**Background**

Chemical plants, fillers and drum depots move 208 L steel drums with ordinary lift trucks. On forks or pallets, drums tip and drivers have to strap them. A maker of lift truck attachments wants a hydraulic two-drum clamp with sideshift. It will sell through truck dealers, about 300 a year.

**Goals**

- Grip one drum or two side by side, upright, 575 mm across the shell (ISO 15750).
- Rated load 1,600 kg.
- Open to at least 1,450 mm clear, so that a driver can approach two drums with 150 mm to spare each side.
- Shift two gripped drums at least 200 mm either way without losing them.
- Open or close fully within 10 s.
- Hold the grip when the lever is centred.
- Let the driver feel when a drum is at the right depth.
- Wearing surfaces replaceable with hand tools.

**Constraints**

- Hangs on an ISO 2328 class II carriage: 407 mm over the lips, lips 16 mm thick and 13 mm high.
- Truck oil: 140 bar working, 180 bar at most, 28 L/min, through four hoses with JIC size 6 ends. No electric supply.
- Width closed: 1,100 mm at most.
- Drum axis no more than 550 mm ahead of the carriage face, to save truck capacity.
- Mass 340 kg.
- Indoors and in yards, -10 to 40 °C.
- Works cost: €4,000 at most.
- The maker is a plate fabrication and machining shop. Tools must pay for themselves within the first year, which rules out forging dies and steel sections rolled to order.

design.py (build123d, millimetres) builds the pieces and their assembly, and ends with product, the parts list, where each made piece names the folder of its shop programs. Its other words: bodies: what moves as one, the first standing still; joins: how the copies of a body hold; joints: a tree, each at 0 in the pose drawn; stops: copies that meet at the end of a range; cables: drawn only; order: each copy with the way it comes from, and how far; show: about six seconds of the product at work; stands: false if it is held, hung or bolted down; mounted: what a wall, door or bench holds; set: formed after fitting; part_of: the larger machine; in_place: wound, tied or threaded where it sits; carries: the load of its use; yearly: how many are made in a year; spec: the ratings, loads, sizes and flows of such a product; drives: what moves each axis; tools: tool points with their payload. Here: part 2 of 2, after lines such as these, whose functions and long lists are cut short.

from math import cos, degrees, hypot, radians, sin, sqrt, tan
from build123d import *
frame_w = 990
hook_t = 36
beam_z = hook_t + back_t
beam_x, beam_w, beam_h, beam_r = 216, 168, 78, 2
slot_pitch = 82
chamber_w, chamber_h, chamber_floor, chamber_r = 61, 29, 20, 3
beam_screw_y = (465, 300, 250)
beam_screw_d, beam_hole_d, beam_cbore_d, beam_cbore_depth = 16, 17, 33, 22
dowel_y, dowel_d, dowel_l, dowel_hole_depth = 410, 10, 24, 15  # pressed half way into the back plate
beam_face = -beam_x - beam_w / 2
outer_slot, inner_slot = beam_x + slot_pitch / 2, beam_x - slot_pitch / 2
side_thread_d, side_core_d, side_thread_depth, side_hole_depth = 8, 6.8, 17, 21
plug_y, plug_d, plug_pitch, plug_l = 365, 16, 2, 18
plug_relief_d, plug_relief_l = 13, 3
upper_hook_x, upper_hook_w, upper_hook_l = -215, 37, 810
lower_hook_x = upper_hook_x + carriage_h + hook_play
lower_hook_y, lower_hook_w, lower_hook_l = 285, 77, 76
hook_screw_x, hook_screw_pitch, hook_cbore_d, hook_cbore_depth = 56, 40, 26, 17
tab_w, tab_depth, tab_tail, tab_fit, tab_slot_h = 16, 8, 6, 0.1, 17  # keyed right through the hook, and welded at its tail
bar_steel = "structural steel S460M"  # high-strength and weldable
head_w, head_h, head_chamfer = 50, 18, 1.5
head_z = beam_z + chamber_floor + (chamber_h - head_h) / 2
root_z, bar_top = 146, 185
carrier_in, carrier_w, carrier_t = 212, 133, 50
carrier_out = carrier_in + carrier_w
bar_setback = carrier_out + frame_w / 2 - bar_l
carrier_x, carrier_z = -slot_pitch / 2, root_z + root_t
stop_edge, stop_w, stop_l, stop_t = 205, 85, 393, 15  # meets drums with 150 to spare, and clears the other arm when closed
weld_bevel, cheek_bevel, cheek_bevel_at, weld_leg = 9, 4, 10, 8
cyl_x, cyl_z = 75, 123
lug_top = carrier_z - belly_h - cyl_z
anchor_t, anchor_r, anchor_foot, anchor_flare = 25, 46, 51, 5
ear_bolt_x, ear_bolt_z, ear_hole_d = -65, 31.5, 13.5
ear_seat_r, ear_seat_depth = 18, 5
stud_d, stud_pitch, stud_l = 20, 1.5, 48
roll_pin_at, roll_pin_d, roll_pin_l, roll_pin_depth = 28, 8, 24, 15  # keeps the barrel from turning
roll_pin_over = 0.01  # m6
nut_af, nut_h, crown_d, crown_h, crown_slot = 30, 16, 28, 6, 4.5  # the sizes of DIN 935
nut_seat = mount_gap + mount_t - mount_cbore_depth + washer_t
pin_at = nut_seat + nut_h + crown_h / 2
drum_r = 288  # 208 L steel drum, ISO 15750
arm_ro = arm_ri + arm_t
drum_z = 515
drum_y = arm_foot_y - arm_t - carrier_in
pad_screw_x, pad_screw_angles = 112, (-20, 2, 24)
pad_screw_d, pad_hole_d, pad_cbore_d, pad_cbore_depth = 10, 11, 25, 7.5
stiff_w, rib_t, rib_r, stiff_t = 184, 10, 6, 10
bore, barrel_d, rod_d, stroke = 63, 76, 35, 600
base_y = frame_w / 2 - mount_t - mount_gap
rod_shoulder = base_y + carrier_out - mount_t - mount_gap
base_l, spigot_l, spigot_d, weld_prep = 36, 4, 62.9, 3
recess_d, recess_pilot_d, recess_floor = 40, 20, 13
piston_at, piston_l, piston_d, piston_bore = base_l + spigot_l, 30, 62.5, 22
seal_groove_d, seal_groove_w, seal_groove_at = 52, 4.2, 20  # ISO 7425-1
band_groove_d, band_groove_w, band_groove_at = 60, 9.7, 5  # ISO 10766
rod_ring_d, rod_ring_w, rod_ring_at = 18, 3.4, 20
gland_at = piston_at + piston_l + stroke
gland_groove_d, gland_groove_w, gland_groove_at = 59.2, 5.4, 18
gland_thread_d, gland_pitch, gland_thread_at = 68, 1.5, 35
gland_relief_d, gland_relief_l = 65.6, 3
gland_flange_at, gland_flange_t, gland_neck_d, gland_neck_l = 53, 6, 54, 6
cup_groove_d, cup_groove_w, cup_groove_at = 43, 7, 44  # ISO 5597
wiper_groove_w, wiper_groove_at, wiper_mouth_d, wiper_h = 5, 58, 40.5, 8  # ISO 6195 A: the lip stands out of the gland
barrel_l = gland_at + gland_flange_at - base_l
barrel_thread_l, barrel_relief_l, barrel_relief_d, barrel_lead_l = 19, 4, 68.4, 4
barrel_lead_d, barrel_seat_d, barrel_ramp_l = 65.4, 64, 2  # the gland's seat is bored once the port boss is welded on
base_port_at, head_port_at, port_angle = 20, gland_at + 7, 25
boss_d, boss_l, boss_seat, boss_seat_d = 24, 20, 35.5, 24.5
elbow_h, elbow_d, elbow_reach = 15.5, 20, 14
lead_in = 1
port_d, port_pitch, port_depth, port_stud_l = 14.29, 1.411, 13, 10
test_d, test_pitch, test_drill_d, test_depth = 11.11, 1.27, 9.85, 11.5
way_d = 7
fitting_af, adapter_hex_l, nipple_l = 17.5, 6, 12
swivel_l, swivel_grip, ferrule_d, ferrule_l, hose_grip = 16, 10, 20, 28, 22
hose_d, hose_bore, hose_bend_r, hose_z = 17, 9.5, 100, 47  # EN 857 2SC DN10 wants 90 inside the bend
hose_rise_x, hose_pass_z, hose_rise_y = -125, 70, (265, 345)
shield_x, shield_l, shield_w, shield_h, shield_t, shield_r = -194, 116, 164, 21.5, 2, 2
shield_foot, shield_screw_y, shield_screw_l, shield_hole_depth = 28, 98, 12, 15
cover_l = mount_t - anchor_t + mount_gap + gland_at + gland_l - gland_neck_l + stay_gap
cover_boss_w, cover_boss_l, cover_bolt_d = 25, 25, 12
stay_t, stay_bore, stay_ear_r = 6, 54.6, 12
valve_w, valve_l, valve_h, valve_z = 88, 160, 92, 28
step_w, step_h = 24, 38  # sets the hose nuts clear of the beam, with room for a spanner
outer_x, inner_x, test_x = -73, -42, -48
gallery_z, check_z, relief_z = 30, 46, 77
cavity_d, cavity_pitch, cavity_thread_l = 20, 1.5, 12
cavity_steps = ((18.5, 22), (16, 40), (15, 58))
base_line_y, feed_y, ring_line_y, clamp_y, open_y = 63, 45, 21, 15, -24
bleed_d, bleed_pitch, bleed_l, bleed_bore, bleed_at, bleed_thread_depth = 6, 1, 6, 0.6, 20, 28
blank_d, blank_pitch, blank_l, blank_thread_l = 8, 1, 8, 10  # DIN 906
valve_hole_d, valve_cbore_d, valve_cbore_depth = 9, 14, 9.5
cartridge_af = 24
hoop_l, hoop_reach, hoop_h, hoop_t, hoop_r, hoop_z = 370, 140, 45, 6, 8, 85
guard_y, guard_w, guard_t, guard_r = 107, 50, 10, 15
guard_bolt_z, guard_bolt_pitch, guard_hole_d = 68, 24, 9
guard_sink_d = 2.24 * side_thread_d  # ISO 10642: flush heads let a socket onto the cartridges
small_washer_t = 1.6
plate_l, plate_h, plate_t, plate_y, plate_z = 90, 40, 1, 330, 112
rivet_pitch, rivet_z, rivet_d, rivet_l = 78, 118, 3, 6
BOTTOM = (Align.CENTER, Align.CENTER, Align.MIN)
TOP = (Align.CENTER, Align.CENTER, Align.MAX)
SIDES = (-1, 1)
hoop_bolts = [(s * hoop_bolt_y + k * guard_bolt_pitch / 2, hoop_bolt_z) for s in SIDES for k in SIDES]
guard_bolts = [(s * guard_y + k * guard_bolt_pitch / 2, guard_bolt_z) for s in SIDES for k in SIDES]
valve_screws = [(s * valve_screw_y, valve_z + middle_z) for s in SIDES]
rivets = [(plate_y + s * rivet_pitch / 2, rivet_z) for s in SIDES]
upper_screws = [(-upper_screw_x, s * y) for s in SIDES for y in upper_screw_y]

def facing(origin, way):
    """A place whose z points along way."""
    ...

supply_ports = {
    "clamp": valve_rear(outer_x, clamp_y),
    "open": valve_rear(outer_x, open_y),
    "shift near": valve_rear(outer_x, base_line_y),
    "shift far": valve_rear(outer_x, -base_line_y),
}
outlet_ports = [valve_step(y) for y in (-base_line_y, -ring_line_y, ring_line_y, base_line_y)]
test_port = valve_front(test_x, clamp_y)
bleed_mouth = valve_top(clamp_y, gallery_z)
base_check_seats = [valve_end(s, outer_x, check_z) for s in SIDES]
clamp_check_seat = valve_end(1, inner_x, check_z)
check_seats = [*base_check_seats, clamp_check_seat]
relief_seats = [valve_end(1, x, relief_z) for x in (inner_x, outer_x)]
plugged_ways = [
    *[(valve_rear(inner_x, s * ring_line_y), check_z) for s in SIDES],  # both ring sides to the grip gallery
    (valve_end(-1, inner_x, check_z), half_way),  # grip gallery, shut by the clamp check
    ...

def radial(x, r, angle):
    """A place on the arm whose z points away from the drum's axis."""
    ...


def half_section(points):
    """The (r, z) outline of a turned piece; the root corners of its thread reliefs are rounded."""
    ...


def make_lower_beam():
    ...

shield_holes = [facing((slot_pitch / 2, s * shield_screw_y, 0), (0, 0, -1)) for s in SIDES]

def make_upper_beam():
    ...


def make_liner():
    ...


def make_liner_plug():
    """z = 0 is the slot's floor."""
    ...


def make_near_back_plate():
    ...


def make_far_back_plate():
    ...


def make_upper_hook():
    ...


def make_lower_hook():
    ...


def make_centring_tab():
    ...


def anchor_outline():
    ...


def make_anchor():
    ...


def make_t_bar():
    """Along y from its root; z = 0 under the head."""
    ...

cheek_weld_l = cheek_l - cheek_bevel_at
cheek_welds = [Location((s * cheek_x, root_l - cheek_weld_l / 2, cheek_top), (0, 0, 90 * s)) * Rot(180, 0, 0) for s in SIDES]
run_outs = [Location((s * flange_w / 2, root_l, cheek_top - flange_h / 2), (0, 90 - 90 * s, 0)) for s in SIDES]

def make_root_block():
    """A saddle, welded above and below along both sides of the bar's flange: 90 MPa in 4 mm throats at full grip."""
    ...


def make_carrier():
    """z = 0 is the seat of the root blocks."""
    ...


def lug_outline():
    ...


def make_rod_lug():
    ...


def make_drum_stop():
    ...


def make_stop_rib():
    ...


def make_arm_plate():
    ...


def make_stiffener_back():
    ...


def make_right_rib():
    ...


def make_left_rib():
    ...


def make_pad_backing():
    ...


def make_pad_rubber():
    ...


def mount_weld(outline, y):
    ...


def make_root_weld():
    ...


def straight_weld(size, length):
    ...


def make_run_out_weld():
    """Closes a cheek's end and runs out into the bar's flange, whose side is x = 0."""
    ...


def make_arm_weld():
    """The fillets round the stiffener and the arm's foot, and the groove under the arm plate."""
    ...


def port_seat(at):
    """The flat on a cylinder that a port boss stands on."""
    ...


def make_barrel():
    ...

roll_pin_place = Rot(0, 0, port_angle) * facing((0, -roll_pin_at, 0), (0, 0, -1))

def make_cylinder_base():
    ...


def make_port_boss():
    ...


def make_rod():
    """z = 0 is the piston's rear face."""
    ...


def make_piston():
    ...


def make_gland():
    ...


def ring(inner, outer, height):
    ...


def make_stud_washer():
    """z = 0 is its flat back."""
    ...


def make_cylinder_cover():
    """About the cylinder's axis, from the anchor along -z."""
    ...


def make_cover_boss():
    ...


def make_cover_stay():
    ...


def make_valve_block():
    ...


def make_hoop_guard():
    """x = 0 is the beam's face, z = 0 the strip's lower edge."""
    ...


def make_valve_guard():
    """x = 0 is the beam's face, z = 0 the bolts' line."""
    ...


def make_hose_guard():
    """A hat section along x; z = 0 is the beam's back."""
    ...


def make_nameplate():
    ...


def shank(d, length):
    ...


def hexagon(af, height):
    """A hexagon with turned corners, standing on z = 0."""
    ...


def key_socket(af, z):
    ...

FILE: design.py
def cap_screw(d, length, head_d, head_h, key):
    with BuildPart() as screw:
        Cylinder(head_d / 2, head_h, align=BOTTOM)
        chamfer(screw.edges().sort_by(Axis.Z)[-1], head_h / 10)
        revolve(shank(d, length), Axis.Z)
        extrude(key_socket(key, head_h), -0.55 * head_h, mode=Mode.SUBTRACT)
    return screw.part


def hex_bolt(d, length, af, head_h):
    head = hexagon(af, head_h)
    with BuildPart() as bolt:
        add(head)
        revolve(shank(d, length), Axis.Z)
    return bolt.part


def make_guard_bolt():
    r, head, length = side_thread_d / 2, guard_sink_d / 2, 20
    with BuildPart() as screw:
        revolve(shank(side_thread_d, length), Axis.Z)
        Cone(r, head, head - r, align=TOP)
        extrude(key_socket(5, 0), -3, mode=Mode.SUBTRACT)
    return screw.part


def button_screw(d, length, key):
    head_d, head_h, flat_d = 1.75 * d, 0.55 * d, 0.74 * d
    with BuildPart() as screw:
        with BuildSketch(Plane.XZ):
            with BuildLine():
                Polyline((flat_d / 2, head_h), (0, head_h), (0, 0), (head_d / 2, 0), (head_d / 2, 0.08 * d))
                RadiusArc((flat_d / 2, head_h), (head_d / 2, 0.08 * d), head_d / 2)
            make_face()
        revolve(axis=Axis.Z)
        revolve(shank(d, length), Axis.Z)
        extrude(key_socket(key, head_h), -0.35 * d, mode=Mode.SUBTRACT)
    return screw.part


def pin(d, length):
    with BuildPart() as dowel:
        Cylinder(d / 2, length, align=BOTTOM)
        chamfer(dowel.edges().filter_by(GeomType.CIRCLE), d / 10)
    return dowel.part


def make_drive_rivet():
    with BuildPart() as rivet:
        Cylinder(5.5 / 2, 1.8, align=BOTTOM)
        fillet(rivet.edges().sort_by(Axis.Z)[-1], 1.4)
        revolve(shank(rivet_d, rivet_l), Axis.Z)
    return rivet.part


def make_stud_nut():
    with BuildPart() as nut:
        with BuildSketch():
            for turn in (0, 30):
                RegularPolygon(nut_af / 2, 6, major_radius=False, rotation=turn)
        extrude(amount=nut_h)
        Cylinder(crown_d / 2, nut_h + crown_h, align=BOTTOM)
        Hole(stud_d / 2)
        with BuildSketch(Plane.XY.offset(nut_h)):
            for turn in (30, 90, 150):
                Rectangle(nut_af, crown_slot, rotation=turn)
        extrude(amount=crown_h, mode=Mode.SUBTRACT)
    return nut.part


def make_split_pin():
    """Along y through the stud's axis, its eye at +y and its legs spread."""
    leg, wide, gap, end, eye_r, spread = 1.3, 2.4, 0.1, crown_d / 2 + 0.5, 3.3, 4
    with BuildPart() as pin:
        with BuildSketch():
            Polygon((gap, end + leg), (gap, -end - 0.5), (spread, -end - spread - 0.4), (spread + 0.9, 0.5 - end - spread), (gap + leg, -end), (gap + leg, end + leg), align=None)
            mirror(about=Plane.YZ)
            with Locations((0, end + eye_r)):
                Circle(eye_r)
                Circle(eye_r - leg, mode=Mode.SUBTRACT)
                Rectangle(2 * gap, 2 * eye_r, align=(Align.CENTER, Align.MAX), mode=Mode.SUBTRACT)
        extrude(amount=wide / 2, both=True)
    return pin.part


def split_ring(inner, outer, height):
    closed = ring(inner, outer, height)
    with BuildPart() as piece:
        add(closed)
        with Locations((outer / 2, 0, height / 2)):
            Box(outer / 2, 1, 4 * height, rotation=(45, 0, 0), mode=Mode.SUBTRACT)
    return piece.part


def make_piston_nut():
    body = hexagon(30, 18)
    with BuildPart() as nut:
        add(body)
        with Locations((0, 0, 18)):
            Cone(14.1, 12, 6, align=BOTTOM)
        Hole(stud_d / 2)
    return nut.part


def o_ring(inner, cord):
    with BuildPart() as seal:
        Torus((inner + cord) / 2, cord / 2)
    return seal.part


def make_rod_seal():
    """A U-cup, its lips toward the oil and drawn into rod and groove."""
    a, b, height, press = rod_d / 2, cup_groove_d / 2, 6.3, 0.35
    with BuildPart() as seal:
        revolve(half_section([(a - press, 0), (a + 1, 0), ((a + b) / 2, 3), (b - 1, 0), (b + press, 0), (b, 4), (b, height), (a, height), (a, 4)]), Axis.Z)
    return seal.part


def make_wiper():
    """Its heel fills the groove; its lip passes through the gland's mouth."""
    a, b, heel, press = rod_d / 2, cup_groove_d / 2, wiper_groove_w - 0.1, 0.3
    outline = [(a + 0.6, 0), (b + press, 0), (b + press, heel), (wiper_mouth_d / 2 - 0.2, heel), (a + 0.6, wiper_h), (a - press, wiper_h), (a + 0.6, heel)]
    with BuildPart() as wiper:
        revolve(half_section(outline), Axis.Z)
    return wiper.part


def make_adapter():
    body = hexagon(fitting_af, adapter_hex_l)
    with BuildPart() as adapter:
        add(body)
        revolve(shank(port_d, port_stud_l), Axis.Z)
        Cylinder(port_d / 2, adapter_hex_l + nipple_l, align=BOTTOM)
        chamfer(adapter.edges().sort_by(Axis.Z)[-1], 1.5)
        Hole(way_d / 2)
    return adapter.part


def make_elbow():
    """Its stud points to -z, its nipple to +y."""
    lock_nut = hexagon(fitting_af, 5)
    with BuildPart() as elbow:
        add(lock_nut)
        revolve(shank(port_d, port_stud_l), Axis.Z)
        Cylinder(port_d / 2, elbow_h, align=BOTTOM)
        with Locations(facing((0, 0, elbow_h), (0, 1, 0))):
            Cylinder(elbow_d / 2, 2 * elbow_reach)
            Cylinder(port_d / 2, elbow_reach + nipple_l, align=BOTTOM)
            Cylinder(way_d / 2, elbow_reach + nipple_l, align=BOTTOM, mode=Mode.SUBTRACT)
            Cylinder(way_d / 2 + 1, way_d + 2, mode=Mode.SUBTRACT)
        with Locations((0, 0, elbow_h)):
            Cylinder(way_d / 2, elbow_h + port_stud_l, align=TOP, mode=Mode.SUBTRACT)
    return elbow.part


def make_throttle_elbow():
    body, bonnet, lock_nut = make_elbow(), hexagon(20, 9), hexagon(11, 5)
    with BuildPart() as elbow:
        add(body)
        with Locations(facing((0, -elbow_reach, elbow_h), (0, -1, 0))):
            add(bonnet)
            Cylinder(3, 19, align=BOTTOM)
            with Locations((0, 0, 9)):
                add(lock_nut)
            with Locations((0, 0, 19)):
                Box(6, 1.2, 4, mode=Mode.SUBTRACT)
    return elbow.part


def make_hose_end():
    """z = 0 is the swivel nut's mouth."""
    nut = hexagon(fitting_af, swivel_l)
    with BuildPart() as end:
        add(nut)
        with Locations((0, 0, swivel_l + ferrule_l)):
            Cylinder(ferrule_d / 2, ferrule_l, align=TOP)
            Cylinder(hose_d / 2, hose_grip, align=TOP, mode=Mode.SUBTRACT)
        Cylinder(port_d / 2, swivel_grip, align=BOTTOM, mode=Mode.SUBTRACT)
        Hole(way_d / 2)
    return end.part


hose_start = nipple_l - swivel_grip + swivel_l + ferrule_l - hose_grip
hose_x = beam_face - step_w + adapter_hex_l + hose_start
elbow_r = boss_seat + boss_l + elbow_h
elbow_x = cyl_x - elbow_r * cos(radians(port_angle))
elbow_z = cyl_z - elbow_r * sin(radians(port_angle))


def ring_side_route(side):
    """From the valve to the head of the cylinder that draws this side's arm."""
    y, x = side * ring_line_y, side * elbow_x
    end = head_port_at - base_y - elbow_reach - hose_start
    return [(hose_x, y, hose_z), (hose_rise_x, y, hose_z), (x, y, elbow_z), (x, side * end, elbow_z)]


def base_side_route(side):
    """From the valve to that cylinder's base, which lies at the frame's other end."""
    y, x = -side * base_line_y, side * elbow_x
    end = base_y - base_port_at - elbow_reach - hose_start
    low, high = hose_rise_y
    return [(hose_x, y, hose_z), (hose_rise_x, y, hose_z), (x, y, hose_pass_z), (x, -side * low, hose_pass_z), (x, -side * high, elbow_z), (x, -side * end, elbow_z)]


def hose(route):
    with BuildPart() as piece:
        with BuildLine():
            FilletPolyline(*route, radius=hose_bend_r)
        with BuildSketch(Plane(route[0], z_dir=(1, 0, 0))):
            Circle(hose_d / 2)
            Circle(hose_bore / 2, mode=Mode.SUBTRACT)
        sweep()
    return piece.part


def cartridge(lands):
    """A screw-in valve: each land seals one step of its cavity, and oil stands round the necks."""
    head, neck_d, land_l = hexagon(cartridge_af, 12), 11, 7
    with BuildPart() as valve:
        add(head)
        revolve(shank(cavity_d, cavity_thread_l - 2.5), Axis.Z)
        for (_, start), (d, _) in zip(cavity_steps, cavity_steps[1 : lands + 1]):
            Cylinder(neck_d / 2, start + 2, align=TOP)
            with Locations((0, 0, -start - 2)):
                Cylinder(d / 2, land_l, align=TOP)
    return valve.part


def adjustable_valve(lands):
    body, jam_nut, height = cartridge(lands), hexagon(19, 6), 30
    with BuildPart() as valve:
        add(body)
        Cylinder(7, height, align=BOTTOM)
        chamfer(valve.edges().sort_by(Axis.Z)[-1], lead_in)
        with Locations((0, 0, 12)):
            add(jam_nut)
        extrude(key_socket(8, height), -6, mode=Mode.SUBTRACT)
    return valve.part


def make_blanking_plug():
    with BuildPart() as plug:
        revolve(shank(blank_d, blank_l), Axis.Z)
        extrude(key_socket(4, 0), -4, mode=Mode.SUBTRACT)
    return plug.part


def make_bleed_orifice():
    with BuildPart() as screw:
        revolve(shank(bleed_d, bleed_l), Axis.Z)
        extrude(key_socket(3, 0), -3, mode=Mode.SUBTRACT)
        Hole(bleed_bore / 2)
    return screw.part


def make_test_plug():
    body = hexagon(22, 9)
    with BuildPart() as plug:
        add(body)
        revolve(shank(test_d, port_stud_l), Axis.Z)
        revolve(half_section([(0, 9), (8, 9), (8, 16), (10, 16), (10, 20), (8, 20), (8, 19), (0, 19)]), Axis.Z)
    return plug.part


# ---------------------------------------------------------------- places

HALF_TURN = (Rot(0, 0, 0), Rot(0, 0, 180))


def both(*places):
    """Places at the near end or on the near arm, then the same for the far one."""
    return [turn * place for turn in HALF_TURN for place in places]


upright = (90, 0, 0)
anchor_place = Location((cyl_x, -frame_w / 2, cyl_z), upright)
drum_place = Pos(0, drum_y, drum_z)
rib_place = drum_place * Plane.YZ.location
rod_axis = Location((-cyl_x, base_y, cyl_z), upright)
barrel_axis = rod_axis * Rot(0, 0, -port_angle)
stud_places = (rod_axis * Rot(180, 0, 0), rod_axis * Pos(0, 0, rod_shoulder))
base_elbow = barrel_axis * port_seat(base_port_at) * Pos(0, 0, boss_l)
head_elbow = barrel_axis * port_seat(head_port_at) * Pos(0, 0, boss_l) * Rot(0, 0, 180)
on_nipple = facing((0, elbow_reach + nipple_l - swivel_grip, elbow_h), (0, 1, 0))
ear_place = anchor_place * Pos(ear_bolt_x, ear_bolt_z)
valve_place = Pos(beam_face, 0, valve_z)
bar_xs = (-outer_slot, inner_slot)
slot_xs = (-outer_slot, -inner_slot, inner_slot, outer_slot)
beam_screw_places = [Pos(s * beam_x, k * y, beam_z + beam_h - beam_cbore_depth) for s in SIDES for k in SIDES for y in beam_screw_y]
root_places = both(*[Pos(x, -carrier_out, root_z) for x in bar_xs])
lug_place = Location((-cyl_x, -carrier_out, cyl_z), upright)
stop_place = Pos(stop_edge - stop_w, -carrier_in, bar_top)
supply_places = {name: port * Rot(0, 0, 180) for name, port in supply_ports.items()}  # fitted on the truck, whose hoses leave upward behind the apron
lower_hook_places = [Location((lower_hook_x, s * lower_hook_y, 0), (0, 0, 180)) for s in SIDES]


def on_beam(out, holes):
    return [facing((beam_face - out, y, z), (-1, 0, 0)) for y, z in holes]


def on_piston(z):
    return both(rod_axis * Pos(0, 0, piston_at + z))


def on_gland(z):
    return both(rod_axis * Pos(0, 0, gland_at + z))


if __name__ == "__main__":
    liner, liner_plug, anchor, lower_hook = make_liner(), make_liner_plug(), make_anchor(), make_lower_hook()
    t_bar, root_block, carrier, rod_lug, drum_stop = make_t_bar(), make_root_block(), make_carrier(), make_rod_lug(), make_drum_stop()
    arm_plate, stiffener_back, right_rib, left_rib = make_arm_plate(), make_stiffener_back(), make_right_rib(), make_left_rib()
    pad_backing, pad_rubber, pad_screw = make_pad_backing(), make_pad_rubber(), button_screw(pad_screw_d, 16, 6)
    barrel, cylinder_base, port_boss = make_barrel(), make_cylinder_base(), make_port_boss()
    rod, piston, gland, stud_washer = make_rod(), make_piston(), make_gland(), make_stud_washer()
    cylinder_cover, cover_boss, cover_stay, valve_guard = make_cylinder_cover(), make_cover_boss(), make_cover_stay(), make_valve_guard()
    stud_nut, split_pin, piston_nut, dowel, drive_rivet = make_stud_nut(), make_split_pin(), make_piston_nut(), pin(dowel_d, dowel_l), make_drive_rivet()
    rod_seal, wiper, gland_ring, backup_ring = make_rod_seal(), make_wiper(), o_ring(59, 3), split_ring(gland_groove_d, barrel_seat_d, 1.3)
    piston_seal, expander, rod_ring = ring(57.8, bore + 0.6, 4), o_ring(52, 3.5), o_ring(18, 2.5)
    wear_band = split_ring(band_groove_d, bore - 0.08, 9.5)
    adapter, elbow, throttle_elbow, hose_end = make_adapter(), make_elbow(), make_throttle_elbow(), make_hose_end()
    check_valve, relief_valve, blanking_plug, supply_adapter = cartridge(2), adjustable_valve(1), make_blanking_plug(), make_elbow()
    beam_screw, hook_screw, valve_screw = cap_screw(16, 80, 24, 9, 12), cap_screw(16, 40, 24, 16, 14), cap_screw(8, 90, 13, 8, 6)
    cover_bolt, stay_bolt = hex_bolt(12, 35, 18, 7.5), hex_bolt(12, 20, 18, 7.5)
    hoop_bolt, guard_bolt = hex_bolt(8, 20, 13, 5.3), make_guard_bolt()
    beam_washer, guard_washer = ring(17, 30, 3), ring(8.4, 16, small_washer_t)
    stop_rib, roll_pin, shield_screw = make_stop_rib(), pin(roll_pin_d + roll_pin_over, roll_pin_l), button_screw(side_thread_d, shield_screw_l, 5)
    anchor_weld, lug_weld = mount_weld(anchor_outline(), beam_z - cyl_z), mount_weld(lug_outline(), lug_top)
    root_weld, run_out_weld, arm_weld = make_root_weld(), make_run_out_weld(), make_arm_weld()
    cheek_weld, stop_weld = straight_weld(cheek_bevel, cheek_weld_l), straight_weld(weld_leg, stop_w)

    assembly = Compound(children=[
        Pos(0, 0, hook_t) * make_near_back_plate(),  # Near back plate-1
        Pos(0, 0, hook_t) * make_far_back_plate(),  # Far back plate-1
        Pos(upper_hook_x, 0, 0) * make_upper_hook(),  # Upper hook-1
        Pos(upper_hook_x + tab_depth, 0, hook_t - tab_slot_h) * make_centring_tab(),  # Centring tab-1
        *[place * lower_hook for place in lower_hook_places],  # Lower hook
        *[place * facing((-hook_screw_x, s * hook_screw_pitch / 2, hook_cbore_depth), (0, 0, -1)) * hook_screw for place in lower_hook_places for s in SIDES],  # Hook screw
        *[facing((upper_hook_x + x, y, hook_cbore_depth), (0, 0, -1)) * hook_screw for x, y in upper_screws],  # Hook screw
        *[place * anchor for place in both(anchor_place)],  # Anchor
        *[place * anchor_weld for place in both(anchor_place)],  # Anchor weld
        Pos(-beam_x, 0, beam_z) * make_upper_beam(),  # Upper beam-1
        Pos(beam_x, 0, beam_z) * make_lower_beam(),  # Lower beam-1
        *[Pos(s * beam_x, k * dowel_y, beam_z - dowel_l / 2) * dowel for k in SIDES for s in SIDES],  # Dowel
        *[place * beam_washer for place in beam_screw_places],  # Beam washer
        *[place * Pos(0, 0, 3) * beam_screw for place in beam_screw_places],  # Beam screw
        *[Pos(x, 0, head_z + head_h / 2) * turn * liner for x in slot_xs for turn in HALF_TURN],  # Liner
        *[Pos(x, s * plug_y, beam_z + chamber_floor) * liner_plug for x in slot_xs for s in SIDES],  # Liner plug
        *[place * t_bar for place in both(*[Pos(x, bar_setback - carrier_out, head_z) for x in bar_xs])],  # T-bar
        *[place * root_block for place in root_places],  # Root block
        *[place * root_weld for place in root_places],  # Root weld
        *[place * cheek * cheek_weld for place in root_places for cheek in cheek_welds],  # Cheek weld
        *[place * end * run_out_weld for place in root_places for end in run_outs],  # Run-out weld
        *[place * carrier for place in both(Pos(carrier_x, -carrier_in - carrier_w / 2, carrier_z))],  # Carrier
        *[place * rod_lug for place in both(lug_place)],  # Rod lug
        *[place * lug_weld for place in both(lug_place)],  # Lug weld
        *[place * drum_stop for place in both(stop_place * Pos(stop_w, 0, 0))],  # Drum stop
        *[place * stop_rib for place in both(stop_place * Plane.YZ.location)],  # Stop rib
        *[place * stop_weld for place in both(stop_place * Pos(stop_w / 2, 0, stop_t))],  # Stop weld
        *[place * arm_plate for place in both(drum_place)],  # Arm plate
        *[place * stiffener_back for place in both(drum_place)],  # Stiffener back
        *[place * right_rib for place in both(rib_place * Pos(0, 0, stiff_w / 2 - rib_t))],  # Right rib
        *[place * left_rib for place in both(rib_place * Pos(0, 0, rib_t - stiff_w / 2))],  # Left rib
        *[place * arm_weld for place in both(drum_place)],  # Arm weld
        *[place * pad_backing for place in both(drum_place)],  # Pad backing
        *[place * pad_rubber for place in both(drum_place)],  # Pad rubber
        *[place * pad_screw for place in both(*[drum_place * radial(s * pad_screw_x, arm_ro - pad_cbore_depth, a) for a in pad_screw_angles for s in SIDES])],  # Pad screw
        *[place * cylinder_base for place in both(barrel_axis)],  # Cylinder base
        *[place * roll_pin for place in both(barrel_axis * roll_pin_place * Pos(0, 0, -roll_pin_l / 2))],  # Anti-roll pin
        *[place * barrel for place in both(barrel_axis * Pos(0, 0, base_l))],  # Barrel
        *[place * port_boss for place in both(barrel_axis * port_seat(base_port_at), barrel_axis * port_seat(head_port_at))],  # Port boss
        *[place * gland for place in on_gland(0)],  # Gland
        *[place * gland_ring for place in on_gland(gland_groove_at + 2)],  # Gland O-ring
        *[place * backup_ring for place in on_gland(gland_groove_at + gland_groove_w - 1.3)],  # Back-up ring
        *[place * rod_seal for place in on_gland(cup_groove_at + 0.7)],  # Rod seal
        *[place * wiper for place in on_gland(wiper_groove_at)],  # Wiper
        *[place * rod for place in on_piston(0)],  # Rod
        *[place * piston for place in on_piston(0)],  # Piston
        *[place * Rot(180, 0, 0) * piston_nut for place in on_piston(0)],  # Piston nut
        *[place * piston_seal for place in on_piston(seal_groove_at + 0.1)],  # Piston seal
        *[place * expander for place in on_piston(seal_groove_at + seal_groove_w / 2)],  # Seal expander
        *[place * wear_band for place in on_piston(band_groove_at + 0.1)],  # Wear band
        *[place * rod_ring for place in on_piston(rod_ring_at + rod_ring_w / 2)],  # Piston O-ring
        *[place * stud_washer for place in both(*[end * seat for end in stud_places for seat in (Pos(), Location((0, 0, nut_seat), (180, 0, 0)))])],  # Stud washer
        *[place * Pos(0, 0, nut_seat) * stud_nut for place in both(*stud_places)],  # Stud nut
        *[place * Pos(0, 0, pin_at) * split_pin for place in both(*stud_places)],  # Split pin
        *[place * throttle_elbow for place in both(base_elbow)],  # Throttle elbow
        *[place * elbow for place in both(head_elbow)],  # Elbow
        *[place * cylinder_cover for place in both(anchor_place * Pos(0, 0, -anchor_t))],  # Cylinder cover
        *[place * cover_boss for place in both(*[ear_place * Pos(0, 0, -anchor_t - z) for z in (0, cover_l - cover_boss_l)])],  # Cover boss
        *[place * cover_stay for place in both(anchor_place * Pos(0, 0, -anchor_t - cover_l))],  # Cover stay
        *[place * cover_bolt for place in both(ear_place * Pos(0, 0, -ear_seat_depth))],  # Cover bolt
        *[place * stay_bolt for place in both(ear_place * Location((0, 0, -anchor_t - cover_l - stay_t), (180, 0, 0)))],  # Stay bolt
        valve_place * make_valve_block(),  # Valve block-1
        *[valve_place * seat * check_valve for seat in base_check_seats],  # Base check valve
        valve_place * clamp_check_seat * adjustable_valve(2),  # Clamp check valve-1
        valve_place * relief_seats[0] * relief_valve,  # Clamp relief-1
        valve_place * relief_seats[1] * adjustable_valve(1),  # Sideshift relief-1
        valve_place * test_port * Rot(0, 0, 30) * make_test_plug(),  # Test plug-1
        *[valve_place * mouth * blanking_plug for mouth, _ in plugged_ways],  # Blanking plug
        valve_place * bleed_mouth * Pos(0, 0, -bleed_at) * make_bleed_orifice(),  # Bleed orifice-1
        *[valve_place * port * adapter for port in outlet_ports],  # Adapter
        *[valve_place * port * supply_adapter for port in supply_places.values()],  # Supply adapter
        *[place * valve_screw for place in on_beam(valve_w - valve_cbore_depth, valve_screws)],  # Valve screw
        *[place * hose_end for place in [valve_place * port * Pos(0, 0, adapter_hex_l + nipple_l - swivel_grip) for port in outlet_ports] + both(head_elbow * on_nipple, base_elbow * on_nipple)],  # Hose end
        Pos(0, 0, 0) * hose(ring_side_route(-1)),  # Near clamp hose-1
        Pos(0, 0, 0) * hose(ring_side_route(1)),  # Far clamp hose-1
        Pos(0, 0, 0) * hose(base_side_route(-1)),  # Near open hose-1
        Pos(0, 0, 0) * hose(base_side_route(1)),  # Far open hose-1
        Pos(shield_x, 0, beam_z) * make_hose_guard(),  # Hose guard-1
        *[Pos(-beam_x, 0, beam_z - shield_t) * hole * shield_screw for hole in shield_holes],  # Hose guard screw
        Pos(beam_face, 0, hoop_z) * make_hoop_guard(),  # Hoop guard-1
        *[Pos(beam_face, s * guard_y, guard_bolt_z) * valve_guard for s in SIDES],  # Valve guard
        *[place * guard_washer for place in on_beam(hoop_t, hoop_bolts)],  # Guard washer
        *[place * hoop_bolt for place in on_beam(hoop_t + small_washer_t, hoop_bolts)],  # Hoop bolt
        *[place * guard_bolt for place in on_beam(guard_t, guard_bolts)],  # Guard bolt
        facing((beam_face, plate_y, plate_z), (-1, 0, 0)) * make_nameplate(),  # Nameplate-1
        *[place * drive_rivet for place in on_beam(plate_t, rivets)],  # Drive rivet
    ])


# ---------------------------------------------------------------- product

S355, S235, GREY = "structural steel S355", "mild steel S235", "#b9bcb8 paint"
working_bar, most_bar, litres_a_minute, capacity_kg = 140, 180, 28, 1600
ring_area = 0.7854 * (bore**2 - rod_d**2)
grip = round(ring_area * working_bar / 10, -2)
# The two reliefs are set as a pair, just over what the load and its slides need; the nameplate gives both pairs.
# When the trailing arm bottoms, SHIFT takes at most its own push off the grip. At a friction of 0.5:
#   as delivered, 50 and 20 bar: grip 10.8 kN (two 300 kg drums need 5.9), 4.5 kN left (one needs 2.9); the slides take 14 bar;
#   rated load, 140 and 45 bar: grip 30.2 kN, 16.1 kN left (15.7 needed); the slides take 34 bar.
# With two drums the leading arm meets its own stop first, and nothing is lost.
clamp_bar, shift_bar = 50, 20
UP, DOWN, OUT = [0, 0, 1], [0, 0, -1], [-1, 0, 0]


def copies(name, *numbers):
    return [f"{name}-{n}" for n in numbers]


def every(name, count):
    return copies(name, *range(1, count + 1))


def thread(male, d, pitch, start, end, place=Location()):
    a, b = [[round(v, 3) for v in (place * Pos(0, 0, z)).position] for z in (start, end)]
    return {"male": male, "d": d, "pitch": pitch, "from": a, "to": b}


def made(folder, material=S355, finish=GREY, **more):
    return {"folder": folder, "material": material, "finish": finish, **more}


def steel_part(name, grams, *threads, finish="zinc steel"):
    return {"bought": name, "material": "steel", "finish": finish, "grams": grams, "threads": list(threads)}


def seal_part(name, material, grams, finish="black rubber", **more):
    return {"bought": name, "material": material, "finish": finish, "grams": grams, **more}


def weld_metal():
    return {"bought": "MAG filler wire ISO 14341-A G 46 4 M21 4Si1, as deposited", "material": S355, "finish": GREY}


def hose_part(route):
    length = round(FilletPolyline(*route, radius=hose_bend_r).wire().length)
    return seal_part(f"hydraulic hose EN 857 2SC size 6, wire braid, 330 bar, {length} long", "rubber NBR", round(0.4 * length), tube=hose_d)


def oil(start, end):
    a, b = [[round(v, 1) for v in place.position] for place in (start, end)]
    return {"of": "oil", "bar": working_bar, "in": a, "out": b}


def put(names, way, travel):
    return {"put": names, "from": [round(v, 4) for v in way], "travel": travel}


def axis_of(place):
    return list(Plane(place).z_dir)


plug_threads = [thread(False, plug_d, plug_pitch, 0, chamber_floor, place) for place in GridLocations(slot_pitch, 2 * plug_y, 2, 2)]
port_stud = thread(True, port_d, port_pitch, 0, -port_stud_l)
elbow_nipple = thread(True, port_d, port_pitch, elbow_reach, elbow_reach + nipple_l, facing((0, 0, elbow_h), (0, 1, 0)))
cartridge_thread = thread(True, cavity_d, cavity_pitch, 0, 2.5 - cavity_thread_l)
ARMS = ((1, -1, "near arm"), (2, 1, "far arm"))  # number, the way it opens along y, name
HOSES = {"Near clamp hose-1": (2, 5), "Far clamp hose-1": (3, 7), "Near open hose-1": (4, 6), "Far open hose-1": (1, 8)}  # with their ends


def cheek_beads(n):
    return [bead for name in ("Cheek weld", "Run-out weld") for bead in copies(name, *range(4 * n - 3, 4 * n + 1))]


def arm_body(n):
    singles = ("Carrier", "Rod lug", "Drum stop", "Stop rib", "Arm plate", "Stiffener back", "Right rib", "Left rib", "Pad backing", "Pad rubber",
               "Lug weld", "Stop weld", "Arm weld",
               "Rod", "Piston", "Piston nut", "Piston seal", "Seal expander", "Wear band", "Piston O-ring")
    return [
        *[f"{name}-{n}" for name in singles], *copies("T-bar", 2 * n - 1, 2 * n), *copies("Root block", 2 * n - 1, 2 * n),
        *copies("Root weld", 2 * n - 1, 2 * n), *cheek_beads(n),
        *copies("Pad screw", *range(6 * n - 5, 6 * n + 1)), *copies("Stud washer", 4 * n - 1, 4 * n), f"Stud nut-{2 * n}", f"Split pin-{2 * n}",
    ]


def side_joins(n):
    """MAG welds of one arm, its cylinder and a cover, and the pad's vulcanised bond."""
    pair = (2 * n - 1, 2 * n)
    welds = [
        *[(f"T-bar-{k}", f"Root block-{k}") for k in pair],
        *[(f"Root block-{k}", f"Carrier-{n}") for k in pair],
        *[(f"{name}-{n}", f"Carrier-{n}") for name in ("Rod lug", "Drum stop", "Stop rib", "Arm plate", "Right rib", "Left rib", "Stiffener back")],
        (f"Stop rib-{n}", f"Drum stop-{n}"),
        (f"Drum stop-{n}", f"Root block-{2 * n}"),
        *[(f"{rib}-{n}", f"{plate}-{n}") for rib in ("Right rib", "Left rib") for plate in ("Arm plate", "Stiffener back")],
        (f"Stiffener back-{n}", f"Arm plate-{n}"),
        (f"Cylinder base-{n}", f"Barrel-{n}"),
        (f"Port boss-{pair[0]}", f"Cylinder base-{n}"),
        (f"Port boss-{pair[1]}", f"Barrel-{n}"),
        *[(f"Cover boss-{k}", f"Cylinder cover-{n}") for k in pair],
        *[(f"Root weld-{k}", f"Root block-{k}") for k in pair],
        *[(weld, f"Root block-{k}") for k in pair for name in ("Cheek weld", "Run-out weld") for weld in copies(name, 2 * k - 1, 2 * k)],
        *[(f"{weld} weld-{n}", f"{name}-{n}") for weld, name in (("Lug", "Rod lug"), ("Stop", "Drum stop"), ("Arm", "Arm plate"), ("Anchor", "Anchor"))],
    ]
    return [[a, b, "weld"] for a, b in welds] + [[f"Pad rubber-{n}", f"Pad backing-{n}", "overmould"]]


def laid(*names):
    """Weld metal runs into its place molten."""
    return [{"put": [name], "in_place": "poured"} for name in names]


def plate_group(n, name):
    return {"group": f"plate {n}", "steps": [
        {"put": [name]}, put([f"Anchor-{n}"], UP, 30), *laid(f"Anchor weld-{n}"), put(copies("Dowel", 2 * n - 1, 2 * n), UP, 30)]}


def nut_steps(number, side, groove_way):
    """Washer, nut and split pin on a cylinder's stud."""
    return [
        put([f"Stud washer-{2 * number}"], [0, side, 0], 40),
        put([f"Stud nut-{number}"], [0, side, 0], 40),
        {"put": [f"Split pin-{number}"], "path": [[0, 0, groove_way * 25], [0, side * 30, 0]]},
    ]


def cylinder_steps(n, side):
    head, base = [0, side, 0], [0, -side, 0]
    port_way = axis_of(HALF_TURN[n - 1] * base_elbow)
    return [
        {"group": f"gland {n}", "steps": [
            {"put": [f"Gland-{n}"]}, put([f"Rod seal-{n}"], head, 30), put([f"Wiper-{n}"], head, 20),
            put([f"Back-up ring-{n}"], base, 30), put([f"Gland O-ring-{n}"], base, 30)]},
        {"group": f"piston {n}", "steps": [
            {"put": [f"Piston-{n}"]}, put([f"Seal expander-{n}"], head, 20), put([f"Piston seal-{n}"], head, 20), put([f"Wear band-{n}"], base, 25)]},
        {"group": f"rod {n}", "steps": [
            {"put": [f"Rod-{n}"]}, put([f"@gland {n}"], base, 760), put([f"Piston O-ring-{n}"], base, 60),
            put([f"@piston {n}"], base, 70), put([f"Piston nut-{n}"], base, 35)]},
        {"group": f"cylinder {n}", "steps": [
            {"put": [f"Barrel-{n}"]}, put([f"Cylinder base-{n}"], base, 20), put(copies("Port boss", 2 * n - 1, 2 * n), port_way, 20),
            put([f"@rod {n}"], head, 730), put([f"Throttle elbow-{n}", f"Elbow-{n}"], port_way, 25),
            put([f"Anti-roll pin-{n}"], base, 60), put([f"Stud washer-{4 * n - 3}"], base, 60), put([f"Stud washer-{4 * n - 1}"], head, 60)]},
        {"put": [f"@cylinder {n}"], "path": [[0, side * 50, 0], [0, 0, 200]]},
        *nut_steps(2 * n - 1, -side, -1),
    ]


def cover_steps(n, side):
    return [
        {"group": f"cover {n}", "steps": [{"put": [f"Cylinder cover-{n}"]}, put(copies("Cover boss", 2 * n - 1, 2 * n), DOWN, 120)]},
        put([f"@cover {n}"], UP, 150),
        put([f"Cover bolt-{n}"], [0, side, 0], 50),
        {"put": [f"Cover stay-{n}"], "path": [[0, -side * 75, 0], [-side * 12, 0, 0], [0, 0, 120]]},
        put([f"Stay bolt-{n}"], [0, -side, 0], 50),
    ]

def arm_steps(n, side, name):
    outward, inward = [0, side, 0], [0, -side, 0]
    screws = [put(copies("Pad screw", 6 * n - 5 + 2 * k, 6 * n - 4 + 2 * k), axis_of(HALF_TURN[n - 1] * radial(0, 0, a)), 30) for k, a in enumerate(pad_screw_angles)]
    return [
        {"group": f"pad {n}", "steps": [{"put": [f"Pad backing-{n}"]}, put([f"Pad rubber-{n}"], inward, 60)]},
        {"group": name, "steps": [
            {"put": [f"Carrier-{n}"]}, put(copies("Root block", 2 * n - 1, 2 * n), DOWN, 40), *laid(*copies("Root weld", 2 * n - 1, 2 * n)),
            put([f"Rod lug-{n}"], DOWN, 60), put([f"Arm plate-{n}"], UP, 40),
            put([f"Right rib-{n}", f"Left rib-{n}"], outward, 140), put([f"Stiffener back-{n}"], outward, 120), *laid(f"Lug weld-{n}", f"Arm weld-{n}"),
            put(copies("T-bar", 2 * n - 1, 2 * n), DOWN, 110), *laid(*cheek_beads(n)),
            put([f"Drum stop-{n}"], UP, 80), put([f"Stop rib-{n}"], inward, 30), *laid(f"Stop weld-{n}"),
            put([f"@pad {n}"], inward, 80), *screws]},
        put([f"@{name}"], outward, 1020),
        *nut_steps(2 * n, side, 1),
    ]


valve_fittings = [
    ("Bleed orifice-1", bleed_mouth),
    *zip(every("Blanking plug", len(plugged_ways)), [mouth for mouth, _ in plugged_ways]),
    *zip((*every("Base check valve", 2), "Clamp check valve-1"), check_seats),
    *zip(("Clamp relief-1", "Sideshift relief-1"), relief_seats), ("Test plug-1", test_port),
    *zip(every("Adapter", 4), outlet_ports), *zip(every("Supply adapter", 4), supply_ports.values()),
]
one_drum = round(drum_y)
two_drums = one_drum + drum_r
sideshift = 200

product = {
    "name": "Forklift two-drum clamp with sideshift",
    "yearly": 300,
    "pieces": {
        "Near back plate": made("near_back_plate"),
        "Far back plate": made("far_back_plate"),
        "Upper hook": made("upper_hook"),
        "Centring tab": made("centring_tab"),
        "Lower hook": made("lower_hook"),
        "Anchor": made("anchor"),
        "Upper beam": made("upper_beam", "aluminium 6061-T6", "aluminium", threads=plug_threads),
        "Lower beam": made("lower_beam", "aluminium 6061-T6", "aluminium", threads=plug_threads),
        "Liner": made("liner", "acetal (POM)", "black plastic"),  # runs greased
        "Liner plug": made("liner_plug", "free-cutting steel 11SMnPb30", "blackened steel", threads=[thread(True, plug_d, plug_pitch, -plug_relief_l, -plug_l)]),
        "T-bar": made("t_bar", bar_steel),
        "Root block": made("root_block"),
        "Carrier": made("carrier"),
        "Rod lug": made("rod_lug"),
        "Drum stop": made("drum_stop"),
        "Stop rib": made("stop_rib"),
        "Arm plate": made("arm_plate"),
        "Stiffener back": made("stiffener_back"),
        "Right rib": made("right_rib"),
        "Left rib": made("left_rib"),
        "Pad backing": made("pad_backing", "aluminium 5052-H32", "black paint"),
        "Pad rubber": made("pad_rubber", "rubber NBR", "black rubber"),
        "Cylinder base": made("cylinder_base"),
        "Barrel": made("barrel", threads=[thread(False, gland_thread_d, gland_pitch, barrel_l - barrel_thread_l, barrel_l)]),
        "Port boss": made("port_boss"),
        "Gland": made("gland", "ductile iron", "blackened steel", threads=[thread(True, gland_thread_d, gland_pitch, gland_thread_at, gland_flange_at - gland_relief_l)]),
        "Rod": made("rod", "hardened shaft steel", "chrome"),  # turned from bar that comes chromed and polished
        "Piston": made("piston", "ductile iron", "steel"),
        "Stud washer": made("stud_washer", "steel C45", "blackened steel"),
        "Cylinder cover": made("cylinder_cover", S235),
        "Cover boss": made("cover_boss", S235),
        "Cover stay": made("cover_stay", S235),
        "Valve block": made("valve_block", "steel C45"),
        "Hoop guard": made("hoop_guard", S235),
        "Valve guard": made("valve_guard", S235),
        "Hose guard": made("hose_guard", S235),
        "Nameplate": made("nameplate", "aluminium 5052-H32", "aluminium"),
        **{f"{name} weld": weld_metal() for name in ("Anchor", "Root", "Cheek", "Run-out", "Lug", "Stop", "Arm")},
        # Screws, liner plugs and glands go in with threadlocker; the M16 screws are class 10.9, at 200 N m
        # Piston nuts take 200 N m; stud nuts 150 N m, and then go on to the next slot
        "Hook screw": {"bought": "ISO4762 M16x40"},
        "Beam screw": steel_part("low-head socket screw DIN 7984 M16x80", 150, thread(True, beam_screw_d, 2, 0, -80)),
        "Beam washer": {"bought": "ISO7089 M16"},
        "Dowel": {"bought": "ISO2338 10x24"},
        "Anti-roll pin": steel_part("hardened dowel pin ISO 8734 8 m6 x 24", 9.4, finish="steel"),
        "Hose guard screw": {"bought": "ISO7380 M8x12"},
        "Pad screw": {"bought": "ISO7380 M10x16", "finish": GREY},
        "Cover bolt": {"bought": "ISO4017 M12x35", "finish": "blackened steel"},
        "Stay bolt": {"bought": "ISO4017 M12x20", "finish": "blackened steel"},
        "Valve screw": {"bought": "ISO4762 M8x90"},
        "Hoop bolt": {"bought": "ISO4017 M8x20", "finish": "blackened steel"},
        "Guard bolt": {"bought": "ISO10642 M8x20", "finish": "blackened steel"},
        "Guard washer": {"bought": "ISO7089 M8"},
        "Piston nut": {"bought": "ISO10511 M20x1.5"},
        "Stud nut": steel_part("twelve-point slotted nut M20x1.5, 22 high, class 10", 75, thread(False, stud_d, stud_pitch, 0, nut_h + crown_h)),
        "Split pin": {**steel_part("split pin ISO 1234 4x36", 3), "set": True},
        "Drive rivet": steel_part("round-head grooved drive rivet ISO 8746 3x6", 0.6),
        "Gland O-ring": {"bought": "ORING 59x3", "material": "rubber NBR"},
        "Seal expander": {"bought": "ORING 52x3.5", "material": "rubber NBR"},
        "Piston O-ring": {"bought": "ORING 18x2.5", "material": "rubber NBR"},
        "Back-up ring": seal_part("split back-up ring 59.2x64x1.3", "PTFE", 1, "white plastic", flexible=True),
        "Wear band": seal_part("split wear band 60x63x9.5", "PTFE", 6, "#6b4a2b plastic", flexible=True),
        "Piston seal": seal_part("piston seal ring 63x52x4.2, polyurethane, 400 bar", "TPU", 3, "#1f4fa0 plastic"),
        "Rod seal": seal_part("U-cup rod seal 35x43x6.3, polyurethane, 400 bar", "TPU", 3, "#1f4fa0 plastic"),
        "Wiper": seal_part("rod wiper 35x43x5/8", "rubber NBR", 2),
        "Base check valve": steel_part("pilot-operated check valve cartridge M20x1.5, pilot at the nose, 30 L/min, 350 bar", 95, cartridge_thread),
        "Clamp check valve": steel_part(f"counterbalance cartridge M20x1.5 (piloted check 8:1 with overload relief at {most_bar} bar), load at the nose, 60 L/min, 350 bar", 120, cartridge_thread),
        "Clamp relief": steel_part(f"adjustable two-way relief valve cartridge M20x1.5, 40 L/min, 35 to {working_bar} bar, set to {clamp_bar} bar", 110, cartridge_thread),
        "Sideshift relief": steel_part(f"adjustable two-way relief valve cartridge M20x1.5, 40 L/min, 10 to 45 bar, set to {shift_bar} bar", 110, cartridge_thread),
        "Bleed orifice": steel_part(f"taper-thread orifice plug M6x1, bore {bleed_bore}", 1, thread(True, bleed_d, bleed_pitch, 0, -bleed_l)),
        "Test plug": steel_part("test point with cap, SAE size 4, 7/16-20 UNF", 50, thread(True, test_d, test_pitch, 0, -port_stud_l)),
        "Blanking plug": steel_part("taper sealing plug DIN 906 M8x1", 2, thread(True, blank_d, blank_pitch, 0, -blank_l), finish="blackened steel"),
        "Adapter": steel_part("straight adapter SAE size 6 to JIC size 6, 350 bar", 32, port_stud, thread(True, port_d, port_pitch, adapter_hex_l, adapter_hex_l + nipple_l)),
        "Supply adapter": steel_part("adjustable elbow SAE size 6 to JIC size 6 for the truck's hose, 350 bar", 90, port_stud),
        "Elbow": steel_part("adjustable elbow SAE size 6 to JIC size 6, 350 bar", 90, port_stud, elbow_nipple),
        "Throttle elbow": steel_part("needle throttle elbow SAE size 6 to JIC size 6, 350 bar", 120, port_stud, elbow_nipple),
        "Hose end": steel_part("crimp hose end with swivel nut, JIC size 6", 45, thread(False, port_d, port_pitch, 0, swivel_grip)),
        "Near clamp hose": hose_part(ring_side_route(-1)),
        "Far clamp hose": hose_part(ring_side_route(1)),
        "Near open hose": hose_part(base_side_route(-1)),
        "Far open hose": hose_part(base_side_route(1)),
    },
    "bodies": {"frame": ["Near back plate-1"], **{name: arm_body(n) for n, _, name in ARMS}},
    # Welds are MAG. The bars go on after the arm plate and its stiffener, in a jig that holds their heads, and are then straightened to 0.5 in pitch and line.
    "joins": [
        ["Centring tab-1", "Upper hook-1", "weld"],
        ["Anchor-1", "Near back plate-1", "weld"], ["Anchor-2", "Far back plate-1", "weld"],
        *[[dowel, f"{end} back plate-1", "press"] for end, pair in (("Near", (1, 2)), ("Far", (3, 4))) for dowel in copies("Dowel", *pair)],
        *[[f"Anti-roll pin-{n}", f"Cylinder base-{n}", "press"] for n, _, _ in ARMS],
        *[[rivet, "Upper beam-1", "press"] for rivet in every("Drive rivet", 2)],  # they grip by ridges 0.2 over the hole
        *[[end, name, "crimp"] for name, ends in HOSES.items() for end in copies("Hose end", *ends)],
        *side_joins(1), *side_joins(2),
    ],
    "joints": [
        {"name": name, "type": "slide", "on": "frame", "moves": name, "at": [side * cyl_x, side * carrier_in, cyl_z], "axis": [0, side, 0], "range": [0, stroke]}
        for _, side, name in ARMS
    ],
    "stops": [{"joint": name, "at": at, "between": [f"Piston-{n}", f"{end}-{n}"]} for n, _, name in ARMS for at, end in ((0, "Cylinder base"), (stroke, "Gland"))],
    # The ring side grips. There is no brake: the clamp check valve traps the oil
    "drives": [
        {"joint": name, "by": [f"Barrel-{n}", f"Rod-{n}"], "rated": grip, "peak": round(ring_area * most_bar / 10, -2),
         "speed": round(litres_a_minute / 2 * 1e6 / 60 / ring_area), "brake": True}
        for n, _, name in ARMS
    ],
    "tools": [{"on": f"Pad rubber-{n}", "at": [0, side * round(drum_r - drum_y, 1), drum_z], "payload_kg": capacity_kg / 2} for n, side, _ in ARMS],
    # Supply: the truck's oil, 140 bar (180 at most), 28 L/min, on the four supply adapters: CLAMP, OPEN and two for SHIFT. Nothing is electric.
    # CLAMP: clamp check, both clamp hoses, both ring sides; it pilots the base checks open. The clamp relief spills it to OPEN.
    # OPEN: a base check, an open hose and a throttle elbow to each piston side; it pilots the clamp check open. The clamp relief spills it to CLAMP.
    # SHIFT: straight to one piston side and back from the other; the trapped ring sides trade oil, so the gap stays.
    # Stop: the truck's lever centres and the clamp check holds the grip, relieving it above 180 bar;
    # the bleed orifice levels CLAMP with OPEN within a second, so that the base checks shut. The four hoses are pieces.
    "cables": [],
    "order": [
        plate_group(1, "Near back plate-1"),
        plate_group(2, "Far back plate-1"),
        {"put": ["@plate 1"]},
        put(["Upper beam-1", "Lower beam-1"], UP, 130),
        put(["@plate 2"], DOWN, 160),
        put(every("Beam washer", 12), UP, 30),
        put(every("Beam screw", 12), UP, 110),
        put(every("Liner", 8), [0, -1, 0], 1000),
        put(every("Liner plug", 8), UP, 90),
        *cylinder_steps(1, -1),
        *cylinder_steps(2, 1),
        put(every("Valve guard", 2), OUT, 30),
        put(every("Guard bolt", 4), OUT, 40),
        {"group": "valve", "steps": [{"put": ["Valve block-1"]}, *[put([name], axis_of(place), 80) for name, place in valve_fittings]]},
        put(["@valve"], OUT, 130),
        put(every("Valve screw", 2), OUT, 110),
        put(every("Hose end", 4), [1, 0, 0], 15),
        put(copies("Hose end", 5, 8), [0, 1, 0], 15),
        put(copies("Hose end", 6, 7), [0, -1, 0], 15),
        *[{"put": [name], "in_place": "threaded"} for name in HOSES],
        put(["Hose guard-1"], DOWN, 40),
        put(every("Hose guard screw", 2), DOWN, 40),
        put(["Hoop guard-1", "Nameplate-1"], OUT, 110),
        put(every("Guard washer", 4) + every("Drive rivet", 2), OUT, 30),
        put(every("Hoop bolt", 4), OUT, 40),
        *cover_steps(1, -1),
        *cover_steps(2, 1),
        *[step for arm in ARMS for step in arm_steps(*arm)],
        {"group": "hook", "steps": [{"put": ["Upper hook-1"]}, put(["Centring tab-1"], UP, 30)]},
        put(["@hook"], DOWN, 40),
        put(every("Lower hook", 2), DOWN, 40),
        put(every("Hook screw", 4 + len(upper_screws)), DOWN, 70),
    ],
    "show": [
        {"move": {"near arm": stroke, "far arm": stroke}, "seconds": 1.6},
        {"move": {"near arm": two_drums, "far arm": two_drums}, "seconds": 1},
        {"move": {"near arm": two_drums + sideshift, "far arm": two_drums - sideshift}, "seconds": 0.7},
        {"move": {"near arm": two_drums - sideshift, "far arm": two_drums + sideshift}, "seconds": 1.1},
        {"move": {"near arm": two_drums, "far arm": two_drums}, "seconds": 0.7},
        {"move": {"near arm": two_drums + 100, "far arm": two_drums + 100}, "seconds": 0.4},
        {"move": {"near arm": one_drum, "far arm": one_drum}, "seconds": 1.1},
    ],
    "carries": [{"on": every("Pad backing", 2), "newtons": round(capacity_kg * 9.81), "way": [1, 0, 0]}],
    "stands": False,
    "mounted": ["Upper hook-1", *every("Lower hook", 2)],
    "part_of": "forklift truck",
    "spec": {
        "grams": 340000,
        "size": [754, 2 * (base_y + stud_l), 679],
        "loads": [
            *[{"on": f"Pad backing-{n}", "newtons": grip, "way": [0, side, 0]} for n, side, _ in ARMS],
            *[{"in": name, "bar": most_bar} for name in (*every("Barrel", 2), "Valve block-1")],
        ],
        "work": [{"drive": name, "by": "fluid", "out": name, "travel": stroke, "newtons": round(capacity_kg * 9.81), "rated": grip} for _, _, name in ARMS],
        "flows": [
            *[oil(valve_place * supply_places[port] * Pos(0, elbow_reach + nipple_l / 2, elbow_h), end * Pos(recess_d / 2 - 2, 0, base_port_at - 3))
              for port, end in zip(("shift near", "shift far"), both(barrel_axis))],
            *[oil(valve_place * Pos(inner_x, 0, check_z), end * Pos(bore / 2 - 2, 0, head_port_at)) for end in both(barrel_axis)],
        ],
    },
}
